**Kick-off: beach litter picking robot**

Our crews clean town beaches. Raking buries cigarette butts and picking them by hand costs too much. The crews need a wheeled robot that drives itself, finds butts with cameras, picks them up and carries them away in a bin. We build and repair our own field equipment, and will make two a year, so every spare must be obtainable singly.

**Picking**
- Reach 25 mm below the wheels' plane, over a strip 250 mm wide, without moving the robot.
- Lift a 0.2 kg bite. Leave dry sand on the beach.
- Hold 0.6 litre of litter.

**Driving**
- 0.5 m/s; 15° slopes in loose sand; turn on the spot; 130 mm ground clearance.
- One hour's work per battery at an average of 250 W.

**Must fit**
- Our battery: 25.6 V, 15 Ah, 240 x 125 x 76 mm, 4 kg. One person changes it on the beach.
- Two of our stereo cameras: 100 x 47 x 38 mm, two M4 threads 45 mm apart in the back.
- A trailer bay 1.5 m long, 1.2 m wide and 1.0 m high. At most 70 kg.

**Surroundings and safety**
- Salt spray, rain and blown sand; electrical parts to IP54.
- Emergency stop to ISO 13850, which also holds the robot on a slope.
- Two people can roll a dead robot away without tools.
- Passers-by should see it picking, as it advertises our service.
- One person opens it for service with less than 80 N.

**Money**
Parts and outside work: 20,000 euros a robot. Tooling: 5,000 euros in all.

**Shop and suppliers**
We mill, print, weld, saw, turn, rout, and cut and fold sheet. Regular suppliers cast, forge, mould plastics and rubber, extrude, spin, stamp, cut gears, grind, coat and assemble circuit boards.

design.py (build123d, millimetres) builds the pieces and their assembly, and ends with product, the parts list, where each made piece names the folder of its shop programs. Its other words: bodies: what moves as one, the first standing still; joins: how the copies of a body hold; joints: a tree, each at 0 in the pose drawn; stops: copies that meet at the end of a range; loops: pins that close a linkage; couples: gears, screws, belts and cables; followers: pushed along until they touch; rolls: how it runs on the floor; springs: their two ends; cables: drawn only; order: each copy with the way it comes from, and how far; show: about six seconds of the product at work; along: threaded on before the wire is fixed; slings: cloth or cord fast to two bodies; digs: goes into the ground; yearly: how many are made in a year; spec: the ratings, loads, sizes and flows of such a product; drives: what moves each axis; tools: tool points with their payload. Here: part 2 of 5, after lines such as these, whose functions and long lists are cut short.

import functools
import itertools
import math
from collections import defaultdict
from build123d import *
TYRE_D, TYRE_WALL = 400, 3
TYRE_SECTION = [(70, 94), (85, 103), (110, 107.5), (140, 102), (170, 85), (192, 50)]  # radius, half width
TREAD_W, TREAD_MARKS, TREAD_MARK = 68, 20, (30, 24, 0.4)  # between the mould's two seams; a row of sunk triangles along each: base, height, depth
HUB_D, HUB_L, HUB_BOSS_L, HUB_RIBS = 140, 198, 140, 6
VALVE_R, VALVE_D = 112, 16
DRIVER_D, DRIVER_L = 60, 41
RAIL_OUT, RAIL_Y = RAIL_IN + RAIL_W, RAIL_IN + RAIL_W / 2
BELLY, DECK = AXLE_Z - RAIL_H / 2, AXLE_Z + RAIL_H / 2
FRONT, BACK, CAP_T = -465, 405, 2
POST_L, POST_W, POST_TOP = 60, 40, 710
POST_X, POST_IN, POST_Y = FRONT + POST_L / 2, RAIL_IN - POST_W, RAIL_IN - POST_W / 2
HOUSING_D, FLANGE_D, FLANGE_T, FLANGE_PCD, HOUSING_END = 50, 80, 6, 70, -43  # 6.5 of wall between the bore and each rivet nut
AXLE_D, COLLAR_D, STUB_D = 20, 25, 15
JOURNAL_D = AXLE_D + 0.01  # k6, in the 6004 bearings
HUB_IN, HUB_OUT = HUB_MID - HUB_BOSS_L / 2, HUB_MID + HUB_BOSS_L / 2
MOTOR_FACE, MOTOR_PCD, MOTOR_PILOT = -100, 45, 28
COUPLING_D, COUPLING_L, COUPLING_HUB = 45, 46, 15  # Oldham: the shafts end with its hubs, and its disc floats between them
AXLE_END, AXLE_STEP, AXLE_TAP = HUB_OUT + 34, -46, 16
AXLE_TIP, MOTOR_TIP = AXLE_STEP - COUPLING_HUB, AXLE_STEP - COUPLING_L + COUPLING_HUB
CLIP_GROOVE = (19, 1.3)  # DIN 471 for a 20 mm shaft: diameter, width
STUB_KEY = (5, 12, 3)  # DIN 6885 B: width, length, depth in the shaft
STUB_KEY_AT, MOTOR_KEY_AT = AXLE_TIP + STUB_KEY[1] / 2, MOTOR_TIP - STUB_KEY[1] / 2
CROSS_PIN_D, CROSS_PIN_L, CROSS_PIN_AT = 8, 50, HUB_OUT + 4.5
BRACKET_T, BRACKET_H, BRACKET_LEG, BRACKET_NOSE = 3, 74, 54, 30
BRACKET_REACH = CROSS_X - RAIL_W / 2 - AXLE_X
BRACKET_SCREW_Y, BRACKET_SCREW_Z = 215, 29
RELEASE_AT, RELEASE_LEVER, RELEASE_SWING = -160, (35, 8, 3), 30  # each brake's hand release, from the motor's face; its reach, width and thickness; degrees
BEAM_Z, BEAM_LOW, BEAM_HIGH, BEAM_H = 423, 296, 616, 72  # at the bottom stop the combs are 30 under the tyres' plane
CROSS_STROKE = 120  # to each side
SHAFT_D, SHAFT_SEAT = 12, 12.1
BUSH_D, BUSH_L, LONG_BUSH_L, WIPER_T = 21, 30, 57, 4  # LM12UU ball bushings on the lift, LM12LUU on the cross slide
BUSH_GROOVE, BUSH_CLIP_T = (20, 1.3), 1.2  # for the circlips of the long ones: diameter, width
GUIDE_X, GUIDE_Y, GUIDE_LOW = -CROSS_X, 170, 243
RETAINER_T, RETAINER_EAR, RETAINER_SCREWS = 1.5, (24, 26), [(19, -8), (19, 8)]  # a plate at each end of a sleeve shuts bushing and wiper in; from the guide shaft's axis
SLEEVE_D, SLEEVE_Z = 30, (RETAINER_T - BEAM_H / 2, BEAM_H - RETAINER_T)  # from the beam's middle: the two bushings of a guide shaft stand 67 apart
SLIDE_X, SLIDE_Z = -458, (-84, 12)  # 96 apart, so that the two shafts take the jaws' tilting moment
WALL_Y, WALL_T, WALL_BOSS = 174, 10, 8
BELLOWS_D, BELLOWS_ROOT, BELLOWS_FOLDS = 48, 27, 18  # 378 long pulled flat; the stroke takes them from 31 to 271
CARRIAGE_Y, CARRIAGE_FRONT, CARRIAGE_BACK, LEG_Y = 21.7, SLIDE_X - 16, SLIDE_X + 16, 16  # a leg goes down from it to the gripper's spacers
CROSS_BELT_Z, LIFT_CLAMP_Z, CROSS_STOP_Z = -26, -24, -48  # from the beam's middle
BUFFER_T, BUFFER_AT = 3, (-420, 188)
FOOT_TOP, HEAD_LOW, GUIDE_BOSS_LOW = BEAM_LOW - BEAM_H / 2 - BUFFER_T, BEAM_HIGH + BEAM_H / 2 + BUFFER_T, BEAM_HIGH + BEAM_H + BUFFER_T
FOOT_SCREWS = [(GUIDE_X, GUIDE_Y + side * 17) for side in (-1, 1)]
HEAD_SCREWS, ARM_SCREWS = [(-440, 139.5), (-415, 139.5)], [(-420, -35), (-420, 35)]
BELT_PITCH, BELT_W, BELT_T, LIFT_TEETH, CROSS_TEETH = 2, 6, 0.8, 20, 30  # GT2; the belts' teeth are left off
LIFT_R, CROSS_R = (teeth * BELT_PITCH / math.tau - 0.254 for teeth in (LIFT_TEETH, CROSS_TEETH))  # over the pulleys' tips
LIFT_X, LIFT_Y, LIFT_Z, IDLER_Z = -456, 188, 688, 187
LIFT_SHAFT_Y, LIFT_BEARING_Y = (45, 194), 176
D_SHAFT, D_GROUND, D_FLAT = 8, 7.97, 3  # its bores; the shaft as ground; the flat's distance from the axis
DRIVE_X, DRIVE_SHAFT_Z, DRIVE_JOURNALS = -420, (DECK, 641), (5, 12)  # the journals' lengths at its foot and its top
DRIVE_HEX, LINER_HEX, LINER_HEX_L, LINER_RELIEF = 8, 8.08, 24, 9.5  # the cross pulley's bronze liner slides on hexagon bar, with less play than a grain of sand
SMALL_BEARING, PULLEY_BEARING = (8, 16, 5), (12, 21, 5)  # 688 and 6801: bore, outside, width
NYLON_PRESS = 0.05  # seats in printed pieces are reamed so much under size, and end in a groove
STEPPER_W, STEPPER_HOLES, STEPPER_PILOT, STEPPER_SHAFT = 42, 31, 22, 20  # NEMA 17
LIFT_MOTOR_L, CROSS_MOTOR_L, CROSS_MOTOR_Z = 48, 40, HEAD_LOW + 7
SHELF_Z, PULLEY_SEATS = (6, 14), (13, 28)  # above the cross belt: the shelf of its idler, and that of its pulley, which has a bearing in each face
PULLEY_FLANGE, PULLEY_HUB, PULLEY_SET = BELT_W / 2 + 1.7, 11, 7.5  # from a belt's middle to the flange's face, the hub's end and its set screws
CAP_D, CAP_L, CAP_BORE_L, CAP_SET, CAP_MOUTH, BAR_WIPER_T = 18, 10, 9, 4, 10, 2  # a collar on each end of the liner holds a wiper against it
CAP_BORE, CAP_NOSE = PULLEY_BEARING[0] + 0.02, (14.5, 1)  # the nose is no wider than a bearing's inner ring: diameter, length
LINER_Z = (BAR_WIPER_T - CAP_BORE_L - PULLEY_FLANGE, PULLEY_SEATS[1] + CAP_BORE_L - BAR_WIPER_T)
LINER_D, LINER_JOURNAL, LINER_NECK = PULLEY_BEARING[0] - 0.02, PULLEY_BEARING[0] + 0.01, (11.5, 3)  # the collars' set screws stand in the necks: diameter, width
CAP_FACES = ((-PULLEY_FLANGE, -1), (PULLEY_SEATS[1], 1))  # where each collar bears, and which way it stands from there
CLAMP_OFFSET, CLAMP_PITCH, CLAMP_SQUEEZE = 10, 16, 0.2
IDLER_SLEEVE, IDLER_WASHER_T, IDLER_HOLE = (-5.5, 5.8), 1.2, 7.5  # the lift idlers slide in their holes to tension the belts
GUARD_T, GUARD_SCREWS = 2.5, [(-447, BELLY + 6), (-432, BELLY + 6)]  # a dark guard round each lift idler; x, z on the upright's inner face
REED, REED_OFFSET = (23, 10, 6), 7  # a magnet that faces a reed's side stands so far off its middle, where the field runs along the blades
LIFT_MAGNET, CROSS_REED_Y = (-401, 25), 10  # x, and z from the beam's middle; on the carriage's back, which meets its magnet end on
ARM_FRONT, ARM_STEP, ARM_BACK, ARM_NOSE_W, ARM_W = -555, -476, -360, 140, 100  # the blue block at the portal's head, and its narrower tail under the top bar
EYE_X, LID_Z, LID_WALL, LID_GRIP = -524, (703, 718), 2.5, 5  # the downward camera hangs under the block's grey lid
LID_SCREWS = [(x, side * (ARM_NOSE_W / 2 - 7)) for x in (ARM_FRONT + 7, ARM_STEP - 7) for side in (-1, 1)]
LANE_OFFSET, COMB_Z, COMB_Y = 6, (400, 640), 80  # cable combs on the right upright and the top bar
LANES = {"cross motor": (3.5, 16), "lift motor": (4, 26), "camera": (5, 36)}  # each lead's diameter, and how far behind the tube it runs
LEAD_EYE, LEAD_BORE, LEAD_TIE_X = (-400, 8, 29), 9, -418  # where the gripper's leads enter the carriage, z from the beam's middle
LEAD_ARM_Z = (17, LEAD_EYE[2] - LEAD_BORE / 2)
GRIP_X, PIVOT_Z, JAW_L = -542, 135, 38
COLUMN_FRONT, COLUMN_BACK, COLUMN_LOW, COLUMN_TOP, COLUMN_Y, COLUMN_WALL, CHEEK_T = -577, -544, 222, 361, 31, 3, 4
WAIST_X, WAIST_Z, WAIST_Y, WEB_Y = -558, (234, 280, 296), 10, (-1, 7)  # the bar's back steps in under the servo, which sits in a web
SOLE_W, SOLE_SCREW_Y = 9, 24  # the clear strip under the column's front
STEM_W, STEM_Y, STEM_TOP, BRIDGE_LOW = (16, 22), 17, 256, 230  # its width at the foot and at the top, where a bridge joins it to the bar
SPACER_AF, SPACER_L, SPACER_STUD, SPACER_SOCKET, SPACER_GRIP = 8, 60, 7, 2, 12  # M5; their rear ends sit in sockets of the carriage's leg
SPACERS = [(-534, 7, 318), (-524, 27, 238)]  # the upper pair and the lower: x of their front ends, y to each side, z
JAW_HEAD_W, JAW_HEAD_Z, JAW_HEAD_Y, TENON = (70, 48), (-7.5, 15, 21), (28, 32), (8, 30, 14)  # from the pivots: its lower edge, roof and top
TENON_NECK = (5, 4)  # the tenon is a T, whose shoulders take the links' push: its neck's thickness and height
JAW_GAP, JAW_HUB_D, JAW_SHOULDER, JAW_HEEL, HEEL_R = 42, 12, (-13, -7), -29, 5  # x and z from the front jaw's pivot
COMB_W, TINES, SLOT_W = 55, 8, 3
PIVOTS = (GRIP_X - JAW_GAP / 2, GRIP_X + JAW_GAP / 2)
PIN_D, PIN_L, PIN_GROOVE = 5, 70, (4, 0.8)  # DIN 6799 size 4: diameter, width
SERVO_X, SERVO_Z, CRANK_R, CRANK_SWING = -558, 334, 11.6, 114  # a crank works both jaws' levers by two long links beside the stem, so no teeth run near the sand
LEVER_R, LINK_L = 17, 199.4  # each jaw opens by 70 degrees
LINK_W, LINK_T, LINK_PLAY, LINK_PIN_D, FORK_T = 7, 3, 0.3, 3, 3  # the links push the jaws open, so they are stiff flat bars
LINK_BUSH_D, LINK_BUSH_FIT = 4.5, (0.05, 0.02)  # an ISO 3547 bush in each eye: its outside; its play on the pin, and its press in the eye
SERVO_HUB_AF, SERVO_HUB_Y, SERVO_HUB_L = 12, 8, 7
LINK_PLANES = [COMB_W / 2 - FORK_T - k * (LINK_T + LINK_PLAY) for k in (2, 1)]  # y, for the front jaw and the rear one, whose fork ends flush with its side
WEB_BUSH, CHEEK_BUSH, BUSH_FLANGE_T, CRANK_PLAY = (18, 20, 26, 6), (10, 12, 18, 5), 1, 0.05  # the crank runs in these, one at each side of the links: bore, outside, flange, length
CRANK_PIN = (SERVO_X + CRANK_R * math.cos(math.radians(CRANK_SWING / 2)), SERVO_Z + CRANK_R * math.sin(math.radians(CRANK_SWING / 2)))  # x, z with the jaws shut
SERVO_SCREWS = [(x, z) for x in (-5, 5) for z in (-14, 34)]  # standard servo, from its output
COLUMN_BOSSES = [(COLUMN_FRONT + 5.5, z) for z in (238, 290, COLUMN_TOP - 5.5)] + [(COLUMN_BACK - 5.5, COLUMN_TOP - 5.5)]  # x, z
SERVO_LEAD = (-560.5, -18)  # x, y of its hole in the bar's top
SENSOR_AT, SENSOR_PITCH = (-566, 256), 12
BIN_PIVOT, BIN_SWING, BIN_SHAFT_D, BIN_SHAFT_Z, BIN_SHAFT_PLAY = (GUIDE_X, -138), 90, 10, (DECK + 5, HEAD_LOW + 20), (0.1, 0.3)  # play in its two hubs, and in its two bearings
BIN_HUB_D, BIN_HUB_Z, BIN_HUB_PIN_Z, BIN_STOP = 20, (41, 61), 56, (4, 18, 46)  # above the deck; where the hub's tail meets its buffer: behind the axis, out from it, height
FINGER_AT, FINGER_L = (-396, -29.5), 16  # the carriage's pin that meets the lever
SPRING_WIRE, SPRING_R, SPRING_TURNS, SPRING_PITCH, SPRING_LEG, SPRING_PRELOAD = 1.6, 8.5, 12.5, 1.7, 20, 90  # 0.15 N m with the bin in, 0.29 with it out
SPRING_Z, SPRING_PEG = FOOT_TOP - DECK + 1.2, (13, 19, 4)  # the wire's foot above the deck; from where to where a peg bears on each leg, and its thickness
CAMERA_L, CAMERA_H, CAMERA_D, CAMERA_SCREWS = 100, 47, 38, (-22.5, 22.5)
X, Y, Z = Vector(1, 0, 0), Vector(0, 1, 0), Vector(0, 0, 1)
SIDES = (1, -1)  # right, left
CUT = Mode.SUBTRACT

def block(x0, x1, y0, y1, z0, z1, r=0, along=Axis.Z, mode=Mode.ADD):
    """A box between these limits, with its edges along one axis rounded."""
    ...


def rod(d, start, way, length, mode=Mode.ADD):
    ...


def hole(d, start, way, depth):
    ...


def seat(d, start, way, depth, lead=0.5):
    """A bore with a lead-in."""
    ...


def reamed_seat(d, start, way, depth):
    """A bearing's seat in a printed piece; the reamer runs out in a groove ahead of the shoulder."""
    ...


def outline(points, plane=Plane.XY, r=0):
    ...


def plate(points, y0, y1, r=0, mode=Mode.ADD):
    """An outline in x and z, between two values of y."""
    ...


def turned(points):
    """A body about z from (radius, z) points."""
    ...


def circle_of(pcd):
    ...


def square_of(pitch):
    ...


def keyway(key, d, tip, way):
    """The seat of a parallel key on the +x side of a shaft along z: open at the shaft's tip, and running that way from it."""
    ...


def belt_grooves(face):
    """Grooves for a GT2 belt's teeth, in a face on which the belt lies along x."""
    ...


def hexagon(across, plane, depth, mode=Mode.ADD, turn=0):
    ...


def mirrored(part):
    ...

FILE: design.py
def make_stub_axle():
    r, w, c, s, g = JOURNAL_D / 2, AXLE_D / 2 - 0.03, COLLAR_D / 2, STUB_D / 2 - 0.01, CLIP_GROOVE[0] / 2
    with BuildPart() as axle:
        turned([(0, AXLE_TIP), (s - 0.5, AXLE_TIP), (s, AXLE_TIP + 0.5), (s, AXLE_STEP), (r - 0.5, AXLE_STEP), (r, AXLE_STEP + 0.5), (r, HOUSING_END - CLIP_GROOVE[1]), (g, HOUSING_END - CLIP_GROOVE[1]),
                (g, HOUSING_END), (r, HOUSING_END), (r, FLANGE_T), (c, FLANGE_T), (c, HUB_IN - 1), (c - 1, HUB_IN), (w, HUB_IN), (w, AXLE_END - 1), (w - 1, AXLE_END), (0, AXLE_END)])
        hole(8, (0, 0, AXLE_END), -Z, AXLE_TAP)
        hole(6.8, (0, 0, AXLE_END), -Z, AXLE_TAP + 4)
        hole(CROSS_PIN_D + 0.1, (0, -r, CROSS_PIN_AT), Y, 2 * r)
        keyway(STUB_KEY, STUB_D, AXLE_TIP, 1)
    return axle.part


def make_motor_bracket():
    """The gearmotor sits on z = 0; the leg at -y lies on the cross member."""
    t = BRACKET_T
    with BuildPart() as bracket:
        block(-BRACKET_H / 2, BRACKET_H / 2, -BRACKET_REACH, 60, 0, 80, 2 * t, Axis.X)
        block(-BRACKET_H / 2, BRACKET_H / 2, t - BRACKET_REACH, 70, t, 90, t, Axis.X, CUT)
        block(-BRACKET_H, BRACKET_H, -BRACKET_H, BRACKET_NOSE, 0, BRACKET_LEG, mode=Mode.INTERSECT)
        hole(MOTOR_PILOT + 0.2, (0, 0, 0), Z, t)
        for x, y in circle_of(MOTOR_PCD):
            hole(5.5, (x, y, 0), Z, t)
        for x in (-BRACKET_SCREW_Z, BRACKET_SCREW_Z):
            hole(6.6, (x, -BRACKET_REACH, BRACKET_SCREW_Y - RAIL_OUT - MOTOR_FACE), Y, t)
    return bracket.part


def make_hub_driver():
    """Its slot takes the axle's cross pin and shuts it in; its dogs reach between the hub's ribs."""
    with BuildPart() as driver:
        rod(DRIVER_D, (0, 0, -20), Z, DRIVER_L + 20)
        fillet(driver.edges().sort_by(Axis.Z)[-1], 6)
        seat(37, (0, 0, -20), Z, 20, 1)
        with PolarLocations(0, HUB_RIBS):
            block(0, DRIVER_D, -2.15, 2.15, -20, 0, mode=CUT)
        seat(AXLE_D + 0.2, (0, 0, 0), Z, AXLE_END - HUB_OUT + 1)
        w, l = CROSS_PIN_D / 2 + 0.15, CROSS_PIN_L / 2 + 0.3
        block(-w, w, -l, l, -20, CROSS_PIN_AT - HUB_OUT + w + 1.2, mode=CUT)
        hole(9, (0, 0, 0), Z, DRIVER_L)
    return driver.part


def make_tyre():
    crown, (base, height, depth), edge = TYRE_D / 2, TREAD_MARK, TREAD_W / 2 - 1.5
    bead, half, seam = HUB_D / 2 - 6, TYRE_SECTION[0][1], math.sqrt(crown ** 2 - (TREAD_W / 2) ** 2)
    right, other = ([(r, side * w) for r, w in (*TYRE_SECTION, (seam, TREAD_W / 2))] for side in SIDES)
    inner = [(r - TYRE_WALL * max(r - VALVE_R, 0) / (crown - VALVE_R), w * (1 - TYRE_WALL / 105)) for r, w in (*right[:-1], (crown, 0), *other[-2::-1])]
    with BuildPart(mode=Mode.PRIVATE) as mark:
        extrude(outline([(-base / 2, edge), (base / 2, edge), (0, edge - height)], Plane.YZ.offset(crown + 1)), 10, -X)
        Sphere(crown - depth, rotation=(0, 0, 180), mode=CUT)
    with BuildPart() as tyre:
        with BuildSketch(Plane.XZ):
            with BuildLine():
                Spline(*right)
                ThreePointArc(right[-1], (crown, 0), other[-1])
                Spline(*other)
                Polyline(other[0], (bead, -half), (bead, half), right[0])
            make_face()
            with BuildLine():
                Spline(*inner)
                Polyline(inner[-1], (bead, inner[-1][1]), (bead, inner[0][1]), inner[0])
            make_face(mode=CUT)
            with Locations(right[-1], other[-1]):
                Rectangle(1.4, 1.2)  # mould seams
        revolve(axis=Axis.Z)
        add([Rot(turn, 0, (k + 0.25) * 360 / TREAD_MARKS) * mark.part for k in range(TREAD_MARKS) for turn in (0, 180)], mode=CUT)
        hole(VALVE_D, (VALVE_R, 0, half), Z, 20)
    return tyre.part


def make_valve():
    with BuildPart() as valve:
        turned([(0, -8), (VALVE_D / 2, -8), (VALVE_D / 2, 1), (6, 1), (6, -4), (4, -4), (4, 3), (0, 3)])
    return valve.part


def make_wheel_hub():
    r, half, bead = HUB_D / 2, HUB_L / 2, TYRE_SECTION[0][1]
    with BuildPart() as hub:
        turned([(r - 9, -half), (r, -half), (r, -bead), (r - 6, -bead), (r - 6, bead), (r, bead), (r, half), (r - 9, half)])
        rod(HUB_D - 16, (0, 0, -2), Z, 4)
        rod(36, (0, 0, -HUB_BOSS_L / 2), Z, HUB_BOSS_L)
        with PolarLocations(0, HUB_RIBS):
            block(15, r - 8, -2, 2, -HUB_BOSS_L / 2, HUB_BOSS_L / 2)
        Hole(AXLE_D / 2 + 0.05)
    return hub.part


def make_gearmotor():
    with BuildPart() as motor:  # gearbox, motor, brake and encoder
        turned([(STUB_D / 2 + 0.05, 2), (MOTOR_PILOT / 2, 2), (MOTOR_PILOT / 2, 0), (28, 0), (28, -65), (27, -65), (27, -138), (25, -140), (25, -166), (23, -168), (0, -168), (0, -8), (STUB_D / 2 + 0.05, -8)])
        for x, y in circle_of(MOTOR_PCD):
            hole(5, (x, y, 0), -Z, 10)
        reach, width, thick = RELEASE_LEVER
        with BuildSketch(Plane.XY.offset(RELEASE_AT - 0.2)) as slot:
            Circle(width)
            for turn in (0, RELEASE_SWING / 2, RELEASE_SWING):
                Rectangle(reach, width, rotation=180 + turn, align=(Align.MIN, Align.CENTER))
        extrude(slot.sketch, thick + 0.4, mode=CUT)
    return motor.part


def make_brake_lever():
    """The brake's hand release, which hangs down while the brake works; swung aside, it latches and the wheel turns freely."""
    reach, width, thick = RELEASE_LEVER
    with BuildPart() as lever:
        rod(2 * width - 0.1, (0, 0, RELEASE_AT), Z, thick)
        block(-reach, 0, -width / 2, width / 2, RELEASE_AT, RELEASE_AT + thick, 2)
    return lever.part


def make_gearmotor_shaft():
    with BuildPart() as shaft:
        rod(STUB_D - 0.02, (0, 0, -8), Z, MOTOR_TIP - MOTOR_FACE + 8)
        keyway(STUB_KEY, STUB_D, MOTOR_TIP - MOTOR_FACE, -1)
    return shaft.part


def make_wheel_coupling():
    with BuildPart() as coupling:  # two hubs and the disc as one
        rod(COUPLING_D - 2, (0, 0, AXLE_TIP), -Z, AXLE_TIP - MOTOR_TIP)
        for tip, way in ((AXLE_TIP, Z), (MOTOR_TIP, -Z)):
            rod(COUPLING_D, (0, 0, tip), way, COUPLING_HUB)
            seat(STUB_D, Z * tip + way * COUPLING_HUB, -way, COUPLING_HUB + 0.5)
            block(0, STUB_D / 2 + 2.3, -STUB_KEY[0] / 2, STUB_KEY[0] / 2, tip, tip + way.Z * COUPLING_HUB, mode=CUT)
        for z in (STUB_KEY_AT, MOTOR_KEY_AT):
            hole(4, (0, 0, z), X, COUPLING_D / 2)
    return coupling.part


def make_key(key):
    width, length, _ = key
    with BuildPart() as part:
        block(0, width, -width / 2, width / 2, -length / 2, length / 2)
    return part.part


def make_v_ring():
    with BuildPart() as ring:
        turned([(12.1, 6), (15.5, 6), (16, 2), (14.5, 1.7), (17, 0.7), (17, -0.3), (16, -0.3), (12.1, 1.3)])  # 7.5 long when free and fitted at 6, so its lip is pressed back by a fifth
    return ring.part


def make_circlip(groove, across, thick):
    with BuildPart() as clip:
        rod(across, (0, 0, 0), Z, thick)
        Hole(groove / 2)
        block(0, across, -1.5, 1.5, 0, thick, mode=CUT)
    return clip.part


# ---------------------------------------------------------------- gantry

FOOT_AT, HEAD_AT, END_AT = Vector(GUIDE_X, GUIDE_Y, DECK), Vector(GUIDE_X, GUIDE_Y, HEAD_LOW), Vector(GUIDE_X, GUIDE_Y, 0)
ARM_AT, CARRIAGE_AT = Vector(LIFT_X, 0, LIFT_Z), Vector(SLIDE_X, 0, 0)
LIFT_ANVIL, CROSS_ANVIL = LIFT_X - LIFT_R, DRIVE_X - CROSS_R - BELT_T  # the faces that the belts are clamped to
SLIDE_END = WALL_Y + WALL_T - 1  # the beam's ends slide on the shafts until they are set to the guide shafts
STOP_POST = CROSS_STROKE + CARRIAGE_Y + BUFFER_T
LINK_Y, BELLOWS_Y = (183, POST_IN - 2), CARRIAGE_Y + BUSH_GROOVE[1]
WALL_Z, SLIDE_SET_Y, GUIDE_SET_Z = (SLIDE_Z[0] - 14, SLIDE_Z[1] + 14), WALL_Y + WALL_T / 2, (GUIDE_BOSS_LOW + POST_TOP) / 2
CROSS_REED_X, LIFT_REED_Z, LANE_Y = CARRIAGE_BACK + REED[2] / 2, BEAM_HIGH + LIFT_MAGNET[1] + REED_OFFSET, POST_IN + LANE_OFFSET


def round_shaft(length):
    with BuildPart() as shaft:
        rod(SHAFT_D, (0, 0, 0), Z, length)
        chamfer(shaft.edges().filter_by(GeomType.CIRCLE), 0.8)
    return shaft.part


def make_guide_shaft():
    return round_shaft(POST_TOP - GUIDE_LOW)


def make_slide_shaft():
    return round_shaft(2 * SLIDE_END)


def make_lift_shaft():
    length = LIFT_SHAFT_Y[1] - LIFT_SHAFT_Y[0]
    with BuildPart() as shaft:
        rod(D_GROUND, (0, 0, 0), X, length)
        block(0, length, -D_SHAFT, D_SHAFT, D_FLAT, D_SHAFT, mode=CUT)
    return shaft.part


def make_drive_shaft():
    """The cross belt's pulley slides up and down this hexagon bar, so that its motor can stay on the frame."""
    length, (foot, top), half = DRIVE_SHAFT_Z[1] - DRIVE_SHAFT_Z[0], DRIVE_JOURNALS, DRIVE_HEX / 2
    with BuildPart() as shaft:
        rod(D_GROUND, (0, 0, 0), X, length)
        chamfer(shaft.edges().filter_by(GeomType.CIRCLE), 0.4)
        hexagon(DRIVE_HEX, Plane.YZ.offset(foot), length - foot - top)
        block(length - top + 2, length, -half, half, D_FLAT, half, mode=CUT)
    return shaft.part


def shaft_foot(driven):
    """The right one carries the hexagon bar's bearing; the left one the bin's shaft, the peg for its spring and the post that it rests against."""
    (_, outside, width), x, y = SMALL_BEARING, BIN_PIVOT[0], -BIN_PIVOT[1]
    with BuildPart() as foot, Locations(-FOOT_AT):
        block(DRIVE_X - 12, GUIDE_X + 15, GUIDE_Y - 24, GUIDE_Y + 24, DECK, FOOT_TOP, 4)
        if driven:
            reamed_seat(outside, (DRIVE_X, GUIDE_Y, DECK), Z, width)
            hole(13.5, (DRIVE_X, GUIDE_Y, DECK), Z, FOOT_TOP - DECK)
        else:
            (near, far, thick), leg, (behind, out, high) = SPRING_PEG, SPRING_R + SPRING_WIRE / 2, BIN_STOP
            block(x - leg - thick - 2, GUIDE_X + 15, y - far - 2, GUIDE_Y - 16, DECK, FOOT_TOP, 4)
            block(x - leg - thick, x - leg, y - far, y - near, FOOT_TOP, FOOT_TOP + 6)
            block(x + out - 6, x + out + 6, y + behind + BUFFER_T, y + behind + BUFFER_T + 8, DECK, DECK + high + 6, 1)
            seat(BIN_SHAFT_D + BIN_SHAFT_PLAY[1], (x, y, FOOT_TOP), -Z, FOOT_TOP - BIN_SHAFT_Z[0])
            hole(4, (x, y, BIN_SHAFT_Z[0] + 1.5), X, 15)  # drain
        seat(SHAFT_SEAT, (GUIDE_X, GUIDE_Y, FOOT_TOP), -Z, FOOT_TOP - GUIDE_LOW)
        hole(4, (GUIDE_X, GUIDE_Y, GUIDE_LOW + 1.5), X, 15)  # drain
        block(DRIVE_X - 12, DRIVE_X + 12, GUIDE_Y - 12, GUIDE_Y + 12, DECK + width + 2, FOOT_TOP, mode=CUT)  # room for the liner's collar or the idler's screw; sand runs out in front
        for x, y in FOOT_SCREWS:
            hole(5.5, (x, y, DECK), Z, 11)
            hole(10, (x, y, FOOT_TOP), -Z, 6)
    return foot.part


def make_shaft_foot():
    return shaft_foot(True)


def make_left_shaft_foot():
    return mirrored(shaft_foot(False))


def make_right_idler_guard():
    """Shields the lift idler and the foot of its belt from what the jaws throw up; open behind and below, so that sand falls out."""
    front, inner, floor, top = LIFT_X - 12, LIFT_Y + IDLER_SLEEVE[0] - 3, IDLER_Z - 14, IDLER_Z + 8
    with BuildPart() as guard, Locations((-LIFT_X, -POST_IN, -IDLER_Z)):
        block(front, GUARD_SCREWS[1][0] + 6, POST_IN - GUARD_T, POST_IN, BELLY, floor)
        block(front, front + GUARD_T, inner, POST_IN, BELLY, top)
        block(front, front + GUARD_T, WALL_Y + WALL_T + 1.5, POST_IN, top, DECK)
        block(front, LIFT_X + 11, inner, inner + GUARD_T, floor, top)
        block(front, LIFT_X + 3, inner, POST_IN, floor, floor + GUARD_T)
        hole(12, (LIFT_X, inner, IDLER_Z), Y, GUARD_T)  # for the screw that tensions the belt
        for x, z in GUARD_SCREWS:
            hole(3.2, (x, POST_IN, z), -Y, GUARD_T)
    return guard.part


def make_left_idler_guard():
    return mirrored(make_right_idler_guard())


def make_right_head():
    """Carries the top of a guide shaft, the lift shaft's bearing and the cross motor; its trough shuts the lift shaft in against the top bar."""
    inner, front, back, bay = 132, LIFT_X - 14, GUIDE_X + 14, STEPPER_W / 2 + 1
    with BuildPart() as head, Locations(-HEAD_AT):
        block(DRIVE_X - bay - 1, DRIVE_X + bay + 1, inner, POST_IN - 1, HEAD_LOW, CROSS_MOTOR_Z, 2)
        block(front, back, inner, GUIDE_Y - bay - 1, HEAD_LOW, POST_TOP, 2)
        block(front, DRIVE_X - bay, inner, LIFT_BEARING_Y, HEAD_LOW, POST_TOP, 2)
        block(GUIDE_X - 14, back, inner, GUIDE_Y + 13, GUIDE_BOSS_LOW, POST_TOP, 2)
        block(front, FRONT + POST_L, ARM_W / 2 + 0.5, inner + 2, HEAD_LOW, POST_TOP)
        block(front + 2, FRONT + POST_L - 2, ARM_W / 2, inner, HEAD_LOW + 2, POST_TOP, mode=CUT)
        reamed_seat(SMALL_BEARING[1], (LIFT_X, LIFT_BEARING_Y, LIFT_Z), -Y, SMALL_BEARING[2])
        hole(13.5, (LIFT_X, inner, LIFT_Z), Y, LIFT_BEARING_Y - inner)
        seat(SHAFT_SEAT, (GUIDE_X, GUIDE_Y, POST_TOP), -Z, POST_TOP - GUIDE_BOSS_LOW)
        hole(5, (back, GUIDE_Y, GUIDE_SET_Z), -X, 10)
        seat(STEPPER_PILOT + 0.3, (DRIVE_X, GUIDE_Y, CROSS_MOTOR_Z), -Z, CROSS_MOTOR_Z - HEAD_LOW)
        for x, y in square_of(STEPPER_HOLES):
            hole(3.4, (DRIVE_X + x, GUIDE_Y + y, HEAD_LOW), Z, CROSS_MOTOR_Z - HEAD_LOW)
            hole(6.4, (DRIVE_X + x, GUIDE_Y + y, HEAD_LOW), Z, 3)
        for x, y in HEAD_SCREWS:
            hole(3.3, (x, y, POST_TOP), -Z, 16)
    return head.part


def make_left_head():
    """Also the upper bearing of the bin's shaft, which goes in through it."""
    x, y = BIN_PIVOT[0], -BIN_PIVOT[1]
    with BuildPart() as head:
        add(make_right_head())
        with Locations(-HEAD_AT):
            block(x - 9, x + 9, y - 9, y + 5, HEAD_LOW, POST_TOP, 3)
            seat(BIN_SHAFT_D + BIN_SHAFT_PLAY[1], (x, y, POST_TOP), -Z, POST_TOP - HEAD_LOW)
    return mirrored(head.part)


def make_camera_arm():
    """A plain block ahead of the top bar, open below for the downward camera; its tail hangs under the bar, with the lift motor inside."""
    w, nose, t, top, bulkhead, rib = ARM_W / 2, ARM_NOSE_W / 2, LID_WALL, LID_Z[0], EYE_X + CAMERA_H / 2 + 4, LIFT_MOTOR_L / 2
    with BuildPart() as arm, Locations(-ARM_AT):
        block(ARM_FRONT, ARM_STEP, -nose, nose, HEAD_LOW, top, 3)
        block(ARM_STEP - 3, ARM_BACK, -w, w, HEAD_LOW, POST_TOP, 1)
        block(ARM_FRONT + t, bulkhead, t - nose, nose - t, HEAD_LOW, top, 1, mode=CUT)
        block(bulkhead + t, ARM_STEP - 3, t - nose, nose - t, HEAD_LOW + 3, top, 1, mode=CUT)
        block(ARM_STEP - 6, ARM_BACK - 3, 3 - w, w - 3, HEAD_LOW + 3, POST_TOP, 2, mode=CUT)
        block(EYE_X - 4, EYE_X + 14, nose - 3, nose, POST_TOP - 25, POST_TOP + 10, 8, Axis.Y, CUT)  # for the camera's plug
        for x, y in LID_SCREWS:
            block(x - 5, x + 5, y - 5, y + 5, top - 14, top, 2)
            hole(2.3, (x, y, top), -Z, 11)
        block(LIFT_X - 23, LIFT_X + 23, rib, rib + 4, HEAD_LOW, POST_TOP)
        for x, y in ARM_SCREWS:
            block(x - 6, x + 6, y - math.copysign(6, y), math.copysign(w - 1, y), HEAD_LOW, POST_TOP, 2)
            hole(3.3, (x, y, POST_TOP), -Z, 16)
        block(LIFT_X - 11.2, LIFT_X + 11.2, -w, w, LIFT_Z - 11.2, POST_TOP + 20, 11, Axis.Y, CUT)
        for x, z in square_of(STEPPER_HOLES):
            hole(3.4, (LIFT_X + x, rib, LIFT_Z + z), Y, 4)
            hole(6, (LIFT_X + x, w, LIFT_Z + z), -Y, 3)  # for the key
    return arm.part

def make_camera_lid():
    """A cap with two pads for the camera; three tongues find its place between the block's walls."""
    nose, t, (low, top) = ARM_NOSE_W / 2, LID_WALL, LID_Z
    with BuildPart() as lid, Locations((-EYE_X, 0, -POST_TOP)):
        block(ARM_FRONT, ARM_STEP, -nose, nose, low, top, 3)
        chamfer(lid.faces().sort_by(Axis.Z)[-1].edges(), 1)
        block(ARM_FRONT + t, ARM_STEP - t, t - nose, nose - t, low, top - t, 1, mode=CUT)
        block(ARM_STEP - t - 1, ARM_STEP, -ARM_W / 2 - 0.5, ARM_W / 2 + 0.5, low, POST_TOP + 0.5, mode=CUT)  # over the block's tail
        for side, y in zip((-1, 1), CAMERA_SCREWS):
            block(EYE_X - 18, EYE_X + 18, y - 9, y + 9, POST_TOP, top - t, 3)
            hole(4.5, (EYE_X, y, top), -Z, top - POST_TOP)
            hole(13, (EYE_X, y, top), -Z, top - POST_TOP - LID_GRIP)
            block(EYE_X + 16, EYE_X + 26, side * (nose - t - 3), side * (nose - t - 0.3), low - 3, top - t)
            block(EYE_X + 16, EYE_X + 26, side * (nose - t - 3), side * (nose - 1), low, top - t)
        block(ARM_FRONT + t + 0.3, ARM_FRONT + t + 3, -20, 20, low - 3, top - t)
        block(ARM_FRONT + 1, ARM_FRONT + t + 3, -20, 20, low, top - t)
        for x, y in LID_SCREWS:
            block(x - 5, x + 5, y - 5, y + 5, low, top - t, 2)
            hole(3.2, (x, y, low), Z, LID_GRIP)
            hole(6.5, (x, y, top), -Z, top - low - LID_GRIP)
    return lid.part


def beam_end(driven):
    h, back, outer = BEAM_H / 2, SLIDE_X + 23, WALL_Y + WALL_T
    shelf, top = (CROSS_BELT_Z + z for z in (PULLEY_SEATS if driven else SHELF_Z))
    with BuildPart() as end, Locations(-END_AT):
        block(SLIDE_X - 11, back, WALL_Y, outer, *WALL_Z, 4, Axis.Y)
        block(SLIDE_X - 12, LIFT_ANVIL, WALL_Y, outer, LIFT_CLAMP_Z - 13, LIFT_CLAMP_Z + 13, mode=CUT)
        block(LIFT_ANVIL, LIFT_X + 3, *LINK_Y, LIFT_CLAMP_Z - 12, LIFT_CLAMP_Z + 12)
        block(back - 11, back, WALL_Y, LINK_Y[1], WALL_Z[0] + 4, h)
        block(back - 11, GUIDE_X + 8, *LINK_Y, -h, h)
        block(GUIDE_X - 12, GUIDE_X + 8, GUIDE_Y, LINK_Y[1], -h, h)
        rod(SLEEVE_D, (GUIDE_X, GUIDE_Y, SLEEVE_Z[0]), Z, SLEEVE_Z[1] - SLEEVE_Z[0])
        block(DRIVE_X - 14.5, GUIDE_X, GUIDE_Y - 16, LINK_Y[0] + 3, shelf, top, 4)
        block(LIFT_ANVIL, back, STOP_POST, WALL_Y, CROSS_STOP_Z - 6, CROSS_STOP_Z + 6, 2, Axis.Y)
        hole(SHAFT_D + 4, (GUIDE_X, GUIDE_Y, SLEEVE_Z[0]), Z, SLEEVE_Z[1] - SLEEVE_Z[0])
        belt_grooves(Plane((LIFT_ANVIL, LIFT_Y, LIFT_CLAMP_Z), Z, -X))
        for up, mouth, z, edge in zip((-1, 1), SLEEVE_Z, SLIDE_Z, WALL_Z):
            block(GUIDE_X + 8, GUIDE_X + RETAINER_EAR[0], GUIDE_Y - RETAINER_EAR[1] / 2, GUIDE_Y + RETAINER_EAR[1] / 2, mouth, mouth - up * 13, 4)
            hole(SLEEVE_D + 1, (GUIDE_X, GUIDE_Y, mouth), Z * up, RETAINER_T)
            for x, y in RETAINER_SCREWS:
                hole(2.3, (GUIDE_X + x, GUIDE_Y + y, mouth), Z * -up, 13)
            reamed_seat(BUSH_D, (GUIDE_X, GUIDE_Y, mouth), Z * -up, WIPER_T + BUSH_L)
            rod(BUSH_D, (SLIDE_X, WALL_Y, z), -Y, WALL_BOSS)  # lengthens the shaft's seat, and takes the bellows' cuff
            seat(SHAFT_SEAT, (SLIDE_X, WALL_Y - WALL_BOSS, z), Y, WALL_BOSS + WALL_T)
            hole(5, (SLIDE_X, SLIDE_SET_Y, edge), Z * -up, abs(edge - z))
            hole(2.3, (LIFT_ANVIL, LIFT_Y - CLAMP_OFFSET, LIFT_CLAMP_Z + up * CLAMP_PITCH / 2), X, 11)
        if driven:
            for face, way in ((shelf, Z), (top, -Z)):  # the shoulder between the two bearings takes the drag of either stroke
                reamed_seat(PULLEY_BEARING[1], (DRIVE_X, GUIDE_Y, face), way, PULLEY_BEARING[2])
            hole(PULLEY_BEARING[1] - 3, (DRIVE_X, GUIDE_Y, shelf), Z, top - shelf)
            hole(6.2, (CROSS_REED_X - 1, STOP_POST, CROSS_STOP_Z), Y, 3)  # for the cross slide's home magnet
        else:
            block(DRIVE_X - 2.75, DRIVE_X + 2.75, GUIDE_Y - 4.75, GUIDE_Y + 4.75, shelf, top, 2.7, mode=CUT)  # the idler slides here to tension the belt
            block(DRIVE_X - 7.8, DRIVE_X + 7.8, GUIDE_Y - 9.8, GUIDE_Y + 9.8, shelf, CROSS_BELT_Z + IDLER_SLEEVE[1] + IDLER_WASHER_T, 7.5, mode=CUT)
            hole(2, (DRIVE_X + 14, GUIDE_Y - 8, shelf), Z, top - shelf)  # for the balancer's wire
            hole(6.2, (LIFT_MAGNET[0], LINK_Y[1], LIFT_MAGNET[1]), -Y, 3)  # for the lift's home magnet
    return end.part


def make_right_beam_end():
    return beam_end(True)


def make_left_beam_end():
    return mirrored(beam_end(False))


def make_retainer():
    reach, width = RETAINER_EAR
    with BuildPart() as plate:
        with BuildSketch() as shape:
            Circle(SLEEVE_D / 2)
            RectangleRounded(reach, width, 4, align=(Align.MIN, Align.CENTER))
        extrude(shape.sketch, RETAINER_T)
        Hole(SHAFT_D / 2 + 2)
        with Locations(*RETAINER_SCREWS):
            Hole(3.2 / 2)
    return plate.part


def make_carriage():
    w, top, (eye_x, eye_y, eye_z), (finger_x, finger_y) = CARRIAGE_Y, BEAM_H / 2, LEAD_EYE, FINGER_AT
    (upper_x, _, upper_z), (lower_x, lower_y, lower_z) = ends = [(x + SPACER_L, y, z - BEAM_Z) for x, y, z in SPACERS]
    with BuildPart() as carriage, Locations(-CARRIAGE_AT):
        block(CARRIAGE_FRONT, CARRIAGE_BACK, -w, w, WALL_Z[0] - 2, top, 6, Axis.Y)
        block(CARRIAGE_FRONT, CARRIAGE_BACK - 8, 5 - w, w - 5, SLIDE_Z[0] + 16, SLIDE_Z[1] - 16, 4, Axis.X, CUT)
        front, foot, rear = upper_x - SPACER_SOCKET, lower_x - SPACER_SOCKET, lower_x + SPACER_GRIP
        plate([(front, SLIDE_Z[0]), (front, upper_z - 9), (foot, lower_z + 8), (rear, lower_z + 8), (CARRIAGE_BACK, upper_z - 9), (CARRIAGE_BACK, SLIDE_Z[0])], -LEG_Y, LEG_Y)
        plate([(upper_x + SPACER_GRIP, upper_z + 6), (upper_x + SPACER_GRIP, upper_z - 8), (front + 5, upper_z - 14), (foot + 4, lower_z + 12), (CARRIAGE_BACK, lower_z + 12), (CARRIAGE_BACK, upper_z + 6)],
              3.5 - LEG_Y, LEG_Y - 3.5, mode=CUT)
        block(foot, rear, -lower_y - 8, lower_y + 8, lower_z - 8, lower_z + 8, 4, Axis.X)
        for (x, y, z), side in itertools.product(ends, SIDES):
            seat(SPACER_AF / math.cos(math.pi / 6) + 0.4, (x - SPACER_SOCKET, side * y, z), X, SPACER_SOCKET)
            hole(5.5, (x, side * y, z), X, SPACER_GRIP)
        block(CARRIAGE_BACK - 4, CROSS_ANVIL, -12, 12, CROSS_BELT_Z - 16, CROSS_BELT_Z + 6)
        block(SLIDE_X, eye_x, eye_y - 6, eye_y + 6, *LEAD_ARM_Z)  # an arm takes the gripper's leads over the belt, and carries the finger that swings the bin
        block(eye_x - 8, finger_x + 4, finger_y - 4, eye_y + 8, *LEAD_ARM_Z, 3)
        block(eye_x - 8, eye_x, eye_y - 7, eye_y + 7, LEAD_ARM_Z[1] - 4, top, 3, Axis.X)
        seat(LEAD_BORE, LEAD_EYE, -X, 8, 1)
        hole(LEAD_BORE, (CARRIAGE_BACK, eye_y, eye_z), -X, CARRIAGE_BACK - CARRIAGE_FRONT)
        seat(LINK_PIN_D - NYLON_PRESS, (finger_x, finger_y, LEAD_ARM_Z[1]), -Z, LEAD_ARM_Z[1] - LEAD_ARM_Z[0], 0.3)
        for z, side in itertools.product(SLIDE_Z, SIDES):
            seat(BUSH_D, (SLIDE_X, side * w, z), Y * -side, w)
        for y in (-CLAMP_PITCH / 2, CLAMP_PITCH / 2):
            hole(2.3, (CROSS_ANVIL, y, CROSS_BELT_Z - CLAMP_OFFSET), -X, 11)
    return carriage.part


def make_belt_clamp():
    """The belt's two ends meet in the rebate, which is shallower than the belt's back."""
    with BuildPart() as clamp:
        block(-12, 12, -4, CLAMP_OFFSET + 4, 0, 4, 2)
        block(-12, 12, -4, BELT_W / 2 + 0.5, 0, BELT_T - CLAMP_SQUEEZE, mode=CUT)
        belt_grooves(Plane((0, 0, BELT_T - CLAMP_SQUEEZE), X, -Z))
        for x in (-CLAMP_PITCH / 2, CLAMP_PITCH / 2):
            hole(3.2, (x, CLAMP_OFFSET, 0), Z, 4)
    return clamp.part


def make_cable_comb():
    """Bonded to a tube's face at x = 0; the leads run along z and snap into it."""
    with BuildPart() as comb:
        block(0, 2.5, -LANE_OFFSET, 18, -12, 12)
        block(0, 42, -LANE_OFFSET, 3.5, -4, 4)
        for d, x in LANES.values():
            hole(d + 0.1, (x, 0, -4), Z, 8)
            block(x - 0.4 * d, x + 0.4 * d, 0, 4, -4, 4, mode=CUT)
    return comb.part


def pulley_teeth(teeth, r, flange_d):
    """A GT2 pulley's toothed part and flanges, about z = 0."""
    half = BELT_W / 2 + 0.5
    with BuildSketch() as section:
        Circle(r)
        with PolarLocations(r, teeth):  # GT2 groove: 0.75 deep, R 0.555 at its root, flared to 1.3 at its mouth
            with Locations((0.555 - 0.75, 0)):
                Circle(0.555, mode=CUT)
            Polygon((-0.37, -0.52), (0.1, -0.68), (0.1, 0.68), (-0.37, 0.52), align=None, mode=CUT)
    extrude(section.sketch, half, both=True)
    for up in (1, -1):
        rod(flange_d, (0, 0, up * half), Z * up, PULLEY_FLANGE - half)


def make_cross_pulley():
    with BuildPart() as pulley:
        pulley_teeth(CROSS_TEETH, CROSS_R, 22)
        rod(20, (0, 0, 4), Z, PULLEY_HUB - 4)
        Hole(PULLEY_BEARING[0] / 2)
        for way in (-X, -Y):
            hole(3, (0, 0, PULLEY_SET), way, 10)
    return pulley.part


def make_pulley_liner():
    """Carries the cross pulley in two bearings and slides on the hexagon bar; its upper half is relieved."""
    (low, high), r, j, (neck, width) = LINER_Z, LINER_D / 2, LINER_JOURNAL / 2, LINER_NECK
    with BuildPart() as liner:
        turned([(0, low), (r - 0.3, low), (r, low + 0.3), (r, PULLEY_SEATS[0]), (j, PULLEY_SEATS[0]), (j, PULLEY_SEATS[1]), (r, PULLEY_SEATS[1]), (r, high - 0.3), (r - 0.3, high), (0, high)])
        for face, up in CAP_FACES:
            add(Pos(0, 0, face + up * CAP_SET) * make_ring(neck, CAP_D, -width / 2, width / 2), mode=CUT)
        hexagon(LINER_HEX, Plane.XY.offset(low), high - low, CUT)
        hole(LINER_RELIEF, (0, 0, low + LINER_HEX_L), Z, high - low)
    return liner.part


def make_liner_collar():
    """Its nose bears at z = 0."""
    r, nose, step = CAP_D / 2, CAP_NOSE[0] / 2, CAP_NOSE[1]
    with BuildPart() as collar:
        turned([(0, 0), (nose, 0), (nose, step), (r, step), (r, CAP_L), (0, CAP_L)])
        seat(CAP_BORE, (0, 0, 0), Z, CAP_BORE_L, 0.3)
        Hole(CAP_MOUTH / 2)
        hole(3, (0, 0, CAP_SET), -Y, r)  # M3
    return collar.part


def make_bar_wiper():
    with BuildPart() as wiper:
        rod(CAP_BORE + 0.3, (0, 0, 0), Z, BAR_WIPER_T)  # tight in the collar
        hexagon(DRIVE_HEX - 0.2, Plane.XY, BAR_WIPER_T, CUT)
    return wiper.part


def make_lift_pulley():
    with BuildPart() as pulley:
        pulley_teeth(LIFT_TEETH, LIFT_R, 16)
        rod(16, (0, 0, -4), -Z, PULLEY_HUB - 4)
        Hole(D_SHAFT / 2)
        hole(3, (0, 0, -PULLEY_SET), X, 8)
    return pulley.part


def make_idler(teeth, r):
    with BuildPart() as idler:
        pulley_teeth(teeth, r, 2 * round(r) + 4)
        Hole(4.05)
    return idler.part


def make_belt(r, span):
    with BuildPart() as belt:
        with BuildSketch():
            SlotCenterToCenter(span, 2 * (r + BELT_T))
            SlotCenterToCenter(span, 2 * r, mode=CUT)
        extrude(amount=BELT_W / 2, both=True)
    return belt.part


def make_stepper(length):
    with BuildPart() as motor:
        block(-STEPPER_W / 2, STEPPER_W / 2, -STEPPER_W / 2, STEPPER_W / 2, -length, 0)
        chamfer(motor.edges().filter_by(Axis.Z), 4)
        rod(STEPPER_PILOT, (0, 0, 0), Z, 2)
        Hole(2.55)
        for x, y in square_of(STEPPER_HOLES):
            hole(3, (x, y, 0), -Z, 5)
    return motor.part


def make_rotor(behind):
    with BuildPart() as shaft:
        rod(5, (0, 0, -behind), Z, behind + STEPPER_SHAFT)
        block(2, 3, -3, 3, 5, STEPPER_SHAFT, mode=CUT)
        if behind > LIFT_MOTOR_L:
            block(2, 3, -3, 3, -behind, -LIFT_MOTOR_L - 5, mode=CUT)
    return shaft.part


def make_shaft_coupling():
    """5 mm bore at z = 0, 8 mm bore at the far end."""
    with BuildPart() as coupling:
        rod(19, (0, 0, 0), Z, 25)
        hole(5, (0, 0, 0), Z, 25)
        hole(D_SHAFT, (0, 0, 14), Z, 11)
        for z in (7, 20):
            hole(3, (0, 0, z), X, 10)
    return coupling.part


def make_long_bush():
    half, r, g, (_, groove_w) = LONG_BUSH_L / 2, BUSH_D / 2, BUSH_GROOVE[0] / 2, BUSH_GROOVE
    end = [(r, CARRIAGE_Y), (g, CARRIAGE_Y), (g, CARRIAGE_Y + groove_w), (r, CARRIAGE_Y + groove_w), (r, half), (SHAFT_D / 2 + 0.025, half)]
    with BuildPart() as bush:
        turned([(r, -z) for r, z in reversed(end)] + end)
    return bush.part


def make_bellows():
    """Its elastic cuffs are turned in under the first folds, so that they take no length."""
    length, crest, cuff = WALL_Y - BELLOWS_Y, BELLOWS_D / 2, BUSH_D / 2 - 0.25
    outer = [(BELLOWS_ROOT / 2 if k % 2 else crest, k * length / BELLOWS_FOLDS / 2) for k in range(2 * BELLOWS_FOLDS + 1)]
    with BuildPart() as bellows:
        turned(outer + [(r - 1.3, z) for r, z in reversed(outer)])
        for z, way in ((0, 1), (length, -1)):
            turned([(r, z + way * h) for r, h in ((cuff, 0), (crest - 0.6, 0), (crest - 1.9, 0.5), (cuff + 0.8, 0.5), (cuff + 0.8, 5), (cuff, 5))])
    return bellows.part


def make_cable_tie(w, h):
    """Goes round a section of w by h; its head lies on top."""
    with BuildPart() as tie:
        block(-1.8, 1.8, -w / 2 - 1, w / 2 + 1, -h / 2 - 1, h / 2 + 1, 1, Axis.X)
        block(-2.5, 2.5, -2.5, 2.5, h / 2, h / 2 + 4, 1)
        block(-3, 3, -w / 2, w / 2, -h / 2, h / 2, mode=CUT)
    return tie.part


def make_balancer():
    with BuildPart() as balancer:
        block(-19, 19, -19, 19, -40, 0, 4)
        rod(8, (0, 0, 0), Z, 4)
        for x, y in square_of(STEPPER_HOLES)[::3]:
            hole(3, (x, y, 0), -Z, 5)
    return balancer.part


# ---------------------------------------------------------------- gripper

def lever_pin(pivot, way):
    """Where a link, hanging from the crank's pin, meets the lever of a shut jaw: x, z."""
    dx, dz = CRANK_PIN[0] - pivot, CRANK_PIN[1] - PIVOT_Z
    span = math.hypot(dx, dz)
    angle = math.atan2(dz, dx) - way * math.acos((span ** 2 + LEVER_R ** 2 - LINK_L ** 2) / (2 * span * LEVER_R))
    return pivot + LEVER_R * math.cos(angle), PIVOT_Z + LEVER_R * math.sin(angle)


COLUMN_AT, STEM_LOW = Vector(GRIP_X, 0, PIVOT_Z), PIVOT_Z + JAW_HEAD_Z[2]
LEVER_PINS, PIN_CLIP = [lever_pin(pivot, way) for pivot, way in zip(PIVOTS, SIDES)], JAW_HEAD_Y[1] + 0.1
SOLE_SCREWS = [(COLUMN_FRONT + SOLE_W / 2, side * SOLE_SCREW_Y) for side in SIDES]
TENON_SCREWS = [(side * 7, STEM_LOW + TENON[2] / 2) for side in SIDES]  # y, z
CRANK_LOW, CRANK_TOP = WEB_Y[1] + WEB_BUSH[3] + LINK_PLAY, COLUMN_Y - BUSH_FLANGE_T - LINK_PLAY  # its faces, between the flanges of its two bushes
SPLINE = Plane((SERVO_X, SERVO_HUB_Y, SERVO_Z), (CRANK_PIN[0] - SERVO_X, 0, CRANK_PIN[1] - SERVO_Z), Y)
BAR = [(COLUMN_FRONT, COLUMN_TOP), (COLUMN_FRONT, COLUMN_LOW), (COLUMN_FRONT + SOLE_W + 1, COLUMN_LOW), (WAIST_X, WAIST_Z[0]), (WAIST_X, WAIST_Z[1]), (COLUMN_BACK, WAIST_Z[2]), (COLUMN_BACK, COLUMN_TOP)]  # seen from the side


def jaw(k):
    """Half of the foot: a scoop whose floor is a comb with bevelled tips, and a forked lever for its link; its partner stands toward +x."""
    tip, tine, (back, shoulder) = JAW_GAP / 2 - 0.2, (COMB_W - (TINES - 1) * SLOT_W) / TINES, JAW_SHOULDER
    rise, gap = math.degrees(math.asin((LEVER_PINS[k][1] - PIVOT_Z) / LEVER_R)), (LINK_PLANES[k] - LINK_PLAY, LINK_PLANES[k] + LINK_T + LINK_PLAY)
    lean = math.asin((JAW_HUB_D - LINK_W) / 2 / LEVER_R)
    flanks = [(at + d / 2 * math.sin(lean), up * d / 2 * math.cos(lean)) for at, d, up in ((0, JAW_HUB_D, 1), (0, JAW_HUB_D, -1), (LEVER_R, LINK_W, -1), (LEVER_R, LINK_W, 1))]
    with BuildPart() as part:
        with BuildSketch(Plane.XZ) as side_view:
            Polygon((0, 4), JAW_SHOULDER, (JAW_HEEL, -JAW_L), (tip, -JAW_L), (tip, shoulder), align=None)
            fillet(side_view.vertices().sort_by(Axis.X)[0], HEEL_R)
        extrude(side_view.sketch, COMB_W / 2, both=True)
        plate([(0, -3), (back + 2.5, shoulder - 2), (JAW_HEEL + 5.5, 6 - JAW_L), (tip - 10, 3 - JAW_L), (tip, 0.8 - JAW_L), (tip, 4), (0, 4)], tine - COMB_W / 2, COMB_W / 2 - tine, mode=CUT)
        with GridLocations(0, tine + SLOT_W, 1, TINES - 1):
            block(JAW_HEEL, JAW_GAP, -SLOT_W / 2, SLOT_W / 2, -JAW_L, -JAW_L / 2, mode=CUT)
        rod(JAW_HUB_D, (0, -COMB_W / 2, 0), Y, COMB_W)
        with Locations(Rot(0, -rise, 0)):
            for y in (gap[0] - FORK_T, gap[1]):
                plate(flanks, y, y + FORK_T)
                rod(LINK_W, (LEVER_R, y, 0), Y, FORK_T)
            seat(LINK_PIN_D - NYLON_PRESS, (LEVER_R, gap[1] + FORK_T, 0), -Y, gap[1] - gap[0] + 2 * FORK_T, 0.3)
        for side in SIDES:
            seat(PIN_D + 0.3, (0, side * COMB_W / 2, 0), Y * -side, COMB_W / 2)
    return part.part


def make_front_jaw():
    return jaw(0)


def make_rear_jaw():
    with BuildPart() as part:
        add(jaw(1))
        mirror(about=Plane.YZ, mode=Mode.REPLACE)
    return part.part


def make_jaw_head():
    """The top of the foot: a stirrup for the jaws' pins, with a window for the links; its tenon slides into the stem from the right."""
    (wide, narrow), (low, roof, top), (inner, outer), (thick, length, high) = JAW_HEAD_W, JAW_HEAD_Z, JAW_HEAD_Y, TENON
    with BuildPart() as head:
        plate([(-wide / 2, low), (wide / 2, low), (narrow / 2, top), (-narrow / 2, top)], -outer, outer, 3)
        block(-wide, wide, -inner, inner, 2 * low, roof, 2, Axis.X, CUT)
        block(-12.5, 12.5, STEM_Y, LINK_PLANES[1] + LINK_T + 1, roof, top, 1, mode=CUT)
        for width, start in ((TENON_NECK[0], 0), (thick, TENON_NECK[1])):
            block(-width / 2, width / 2, STEM_Y - length, STEM_Y, top + start, top + high)
        nose = head.edges().filter_by_position(Axis.Z, top + 1, top + high).group_by(Axis.Y)[0]
        chamfer(nose, 0.8)
        for y, z in TENON_SCREWS:
            hole(2.3, (-thick / 2, y, z - PIVOT_Z), X, thick)
        for x, side in itertools.product(PIVOTS, SIDES):
            seat(PIN_D + 0.2, (x - GRIP_X, side * outer, 0), Y * -side, outer - inner, 0.4)
    return head.part


def make_crank():
    """Runs in a bush at each end and floats on the servo's hub at z = 0, so that the servo gives torque only; its fork holds both links on one pin, at +x."""
    low, height, gap = CRANK_LOW - SERVO_HUB_Y, CRANK_TOP - SERVO_HUB_Y, LINK_PLANES[0] - LINK_PLAY - SERVO_HUB_Y
    with BuildPart() as crank:
        rod(WEB_BUSH[0] - CRANK_PLAY, (0, 0, 0), Z, low)
        rod(WEB_BUSH[0] + 5, (0, 0, low), Z, height - low)
        rod(LINK_W + 2, (CRANK_R, 0, low), Z, height - low)
        rod(CHEEK_BUSH[0] - CRANK_PLAY, (0, 0, height), Z, CHEEK_BUSH[3])
        chamfer(crank.faces().sort_by(Axis.Z)[0].edges() + crank.faces().sort_by(Axis.Z)[-1].edges(), 0.4)
        extrude(outline([(0, 0), (20, -24), (20, 20), (-20, 20), (-20, 0)], Plane.XY.offset(gap)), 2 * LINK_T + 3 * LINK_PLAY, Z, mode=CUT)
        hexagon(SERVO_HUB_AF + 0.25, Plane.XY, SERVO_HUB_L + LINK_PLAY, CUT, turn=30)
        Hole(6.4 / 2)
        seat(LINK_PIN_D - NYLON_PRESS, (CRANK_R, 0, height), -Z, height - low, 0.3)
    return crank.part


def make_flanged_bush(bore, outside, flange_d, length):
    """Its flange lies under z = 0."""
    with BuildPart() as bush:
        rod(flange_d, (0, 0, 0), -Z, BUSH_FLANGE_T)
        rod(outside, (0, 0, 0), Z, length - BUSH_FLANGE_T)
        Hole(bore / 2)
    return bush.part


def make_jaw_link(eyes=True):
    """A push rod; its eyes take bronze bushes, so that no stainless runs on the stainless pins."""
    with BuildPart() as link:
        with BuildSketch(), Locations((LINK_L / 2, 0)):
            SlotCenterToCenter(LINK_L, LINK_W)
        extrude(amount=LINK_T)
        for x in (0, LINK_L) if eyes else ():
            seat(LINK_BUSH_D, (x, 0, LINK_T), -Z, LINK_T, 0.3)
    return link.part


def make_servo_hub():
    with BuildPart() as hub:
        hexagon(SERVO_HUB_AF, Plane.XY, SERVO_HUB_L, turn=30)
        hole(6, (0, 0, 0), Z, 4)  # 25-tooth servo spline, drawn plain
        Hole(3.2 / 2)
    return hub.part


def make_column():
    """The bar is a T in plan, screwed to both cheeks at four bosses; the stem is a channel, open toward the links."""
    w, t, x, boss, (foot, top) = COLUMN_Y, COLUMN_WALL, SERVO_X, WEB_BUSH[3] - BUSH_FLANGE_T, (width / 2 for width in STEM_W)
    with BuildPart() as column, Locations(-COLUMN_AT):
        plate(BAR, -WAIST_Y, WAIST_Y)
        block(COLUMN_FRONT + t, COLUMN_BACK, -w, WEB_Y[0], WAIST_Z[2], COLUMN_TOP, mode=CUT)
        block(COLUMN_FRONT + t, COLUMN_BACK, WEB_Y[1], w, WAIST_Z[2], COLUMN_TOP, mode=CUT)
        block(COLUMN_FRONT, COLUMN_FRONT + t, -w, w, COLUMN_LOW, COLUMN_TOP)
        block(COLUMN_FRONT, COLUMN_BACK, -w, w, COLUMN_TOP - t, COLUMN_TOP)
        block(COLUMN_BACK - t, COLUMN_BACK, -w, WEB_Y[1] + boss, WAIST_Z[2], COLUMN_TOP)
        block(COLUMN_FRONT, COLUMN_BACK, WEB_Y[1], WEB_Y[1] + boss, SERVO_Z - 15, COLUMN_TOP)
        block(WAIST_X - 1, GRIP_X, -WAIST_Y, WAIST_Y, BRIDGE_LOW + 4, STEM_TOP - 4)
        plate([(GRIP_X - foot, STEM_LOW), (GRIP_X + foot, STEM_LOW), (GRIP_X + top, STEM_TOP - 4), (GRIP_X + top - 4, STEM_TOP), (GRIP_X - top + 4, STEM_TOP), (GRIP_X - top, STEM_TOP - 4)], -STEM_Y, STEM_Y)
        plate([(GRIP_X + way * (half - t), z) for way, half, z in ((-1, foot, STEM_LOW + TENON[2] + 4), (1, foot, STEM_LOW + TENON[2] + 4), (1, top - 1, BRIDGE_LOW), (-1, top - 1, BRIDGE_LOW))], t - STEM_Y, STEM_Y, 2, CUT)
        for width, start in ((TENON_NECK[0], 0), (TENON[0], TENON_NECK[1] - 0.3)):
            block(GRIP_X - width / 2 - 0.15, GRIP_X + width / 2 + 0.15, STEM_Y - TENON[1], STEM_Y, STEM_LOW + start, STEM_LOW + TENON[2] + 0.5, mode=CUT)
        for y, z in TENON_SCREWS:
            hole(3.2, (GRIP_X + foot, y, z), -X, 14)
            hole(6.5, (GRIP_X + foot, y, z), X, t)
        for (at, y, z), root in zip(SPACERS, (COLUMN_BACK, GRIP_X + foot - 1)):
            block(root, at, -y - 5.5, y + 5.5, z - 6, z + 6, 2, Axis.X)
            for side in SIDES:
                hole(6, (at, side * y, z), -X, 9)
        for at, y in SOLE_SCREWS:
            block(COLUMN_FRONT, COLUMN_FRONT + SOLE_W, y - 5, y + 5, COLUMN_LOW, COLUMN_BOSSES[0][1])
            hole(2.3, (at, y, COLUMN_LOW), Z, 11)
        for at, z in COLUMN_BOSSES:
            rod(9, (at, -w, z), Y, 2 * w)
            for side in SIDES:
                hole(2.3, (at, side * w, z), Y * -side, 11)
        block(x - 10.3, x + 10.3, *WEB_Y, SERVO_Z - 30.3, SERVO_Z + 10.3, mode=CUT)
        seat(WEB_BUSH[1], (x, WEB_Y[1] + boss, SERVO_Z), -Y, boss)
        for dx, down in SERVO_SCREWS:
            hole(2.3, (x + dx, WEB_Y[0], SERVO_Z - down), Y, WEB_Y[1] - WEB_Y[0] + boss)
        hole(8, (*SERVO_LEAD, COLUMN_TOP), -Z, t)
    return column.part


def make_column_sole():
    with BuildPart() as sole:
        block(-SOLE_W / 2, SOLE_W / 2, 0.2 - COLUMN_Y, COLUMN_Y - 0.2, 0, CHEEK_T, 1)
        with Locations(*((0, y) for _, y in SOLE_SCREWS)):
            Hole(3.2 / 2)
    return sole.part


SENSOR_SCREWS = [(SENSOR_AT[0], SENSOR_AT[1] + up * SENSOR_PITCH / 2) for up in (-1, 1)]


def make_left_cheek():
    """A side plate of the bar, drawn flat; this one covers the servo."""
    with BuildPart() as cheek:
        extrude(outline([(x - GRIP_X, z - PIVOT_Z) for x, z in BAR], r=3), CHEEK_T / 2, both=True)
        with Locations(*((x - GRIP_X, z - PIVOT_Z) for x, z in COLUMN_BOSSES)):
            Hole(3.4 / 2)
    return cheek.part


def make_cheek():
    """The right one carries the crank's outer bush and the sand sensor."""
    with BuildPart() as cheek:
        add(make_left_cheek())
        for d, places in ((3.4, SENSOR_SCREWS), (CHEEK_BUSH[1], [(SERVO_X, SERVO_Z)])):
            with Locations(*((x - GRIP_X, z - PIVOT_Z) for x, z in places)):
                Hole(d / 2)
    return cheek.part


def make_spacer():
    """Its stud lies under z = 0."""
    with BuildPart() as spacer:
        hexagon(SPACER_AF, Plane.XY, SPACER_L)
        rod(5, (0, 0, 0), -Z, SPACER_STUD)
        hole(5, (0, 0, SPACER_L), -Z, 12)
    return spacer.part


def make_jaw_pin():
    r, g, end = PIN_D / 2, PIN_GROOVE[0] / 2, PIN_L / 2
    half = [(r, PIN_CLIP), (g, PIN_CLIP), (g, PIN_CLIP + PIN_GROOVE[1]), (r, PIN_CLIP + PIN_GROOVE[1]), (r, end - 0.4), (r - 0.4, end), (0, end)]
    with BuildPart() as pin:
        turned([(r, -z) for r, z in reversed(half)] + half)
    return pin.part


def make_servo():
    """Output along +z, tabs bearing on z = 0."""
    with BuildPart() as servo:
        block(-10, 30, -10, 10, -29, 7.5, 1.5)
        block(-17, 37, -9.5, 9.5, -2.5, 0, 2)
        hole(6.1, (0, 0, 3), Z, 5)
        for y, x in SERVO_SCREWS:
            hole(3.4, (x, y, -2.5), Z, 2.5)
    return servo.part


def make_servo_output():
    with BuildPart() as output:
        rod(6, (0, 0, 3), Z, 10)
        hole(3, (0, 0, 13), -Z, 7)
    return output.part


def make_sand_sensor():
    with BuildPart() as sensor:
        block(-12, 12, -12, 12, 0, 22, 2)
        for y in (-SENSOR_PITCH / 2, SENSOR_PITCH / 2):
            hole(3, (0, y, 0), Z, 6)
    return sensor.part


# ---------------------------------------------------------------- bin: x runs along the holder's arm from the shaft, z up from the deck

BIN_FRAME = Pos(*BIN_PIVOT, DECK) * Rot(0, 0, 90)
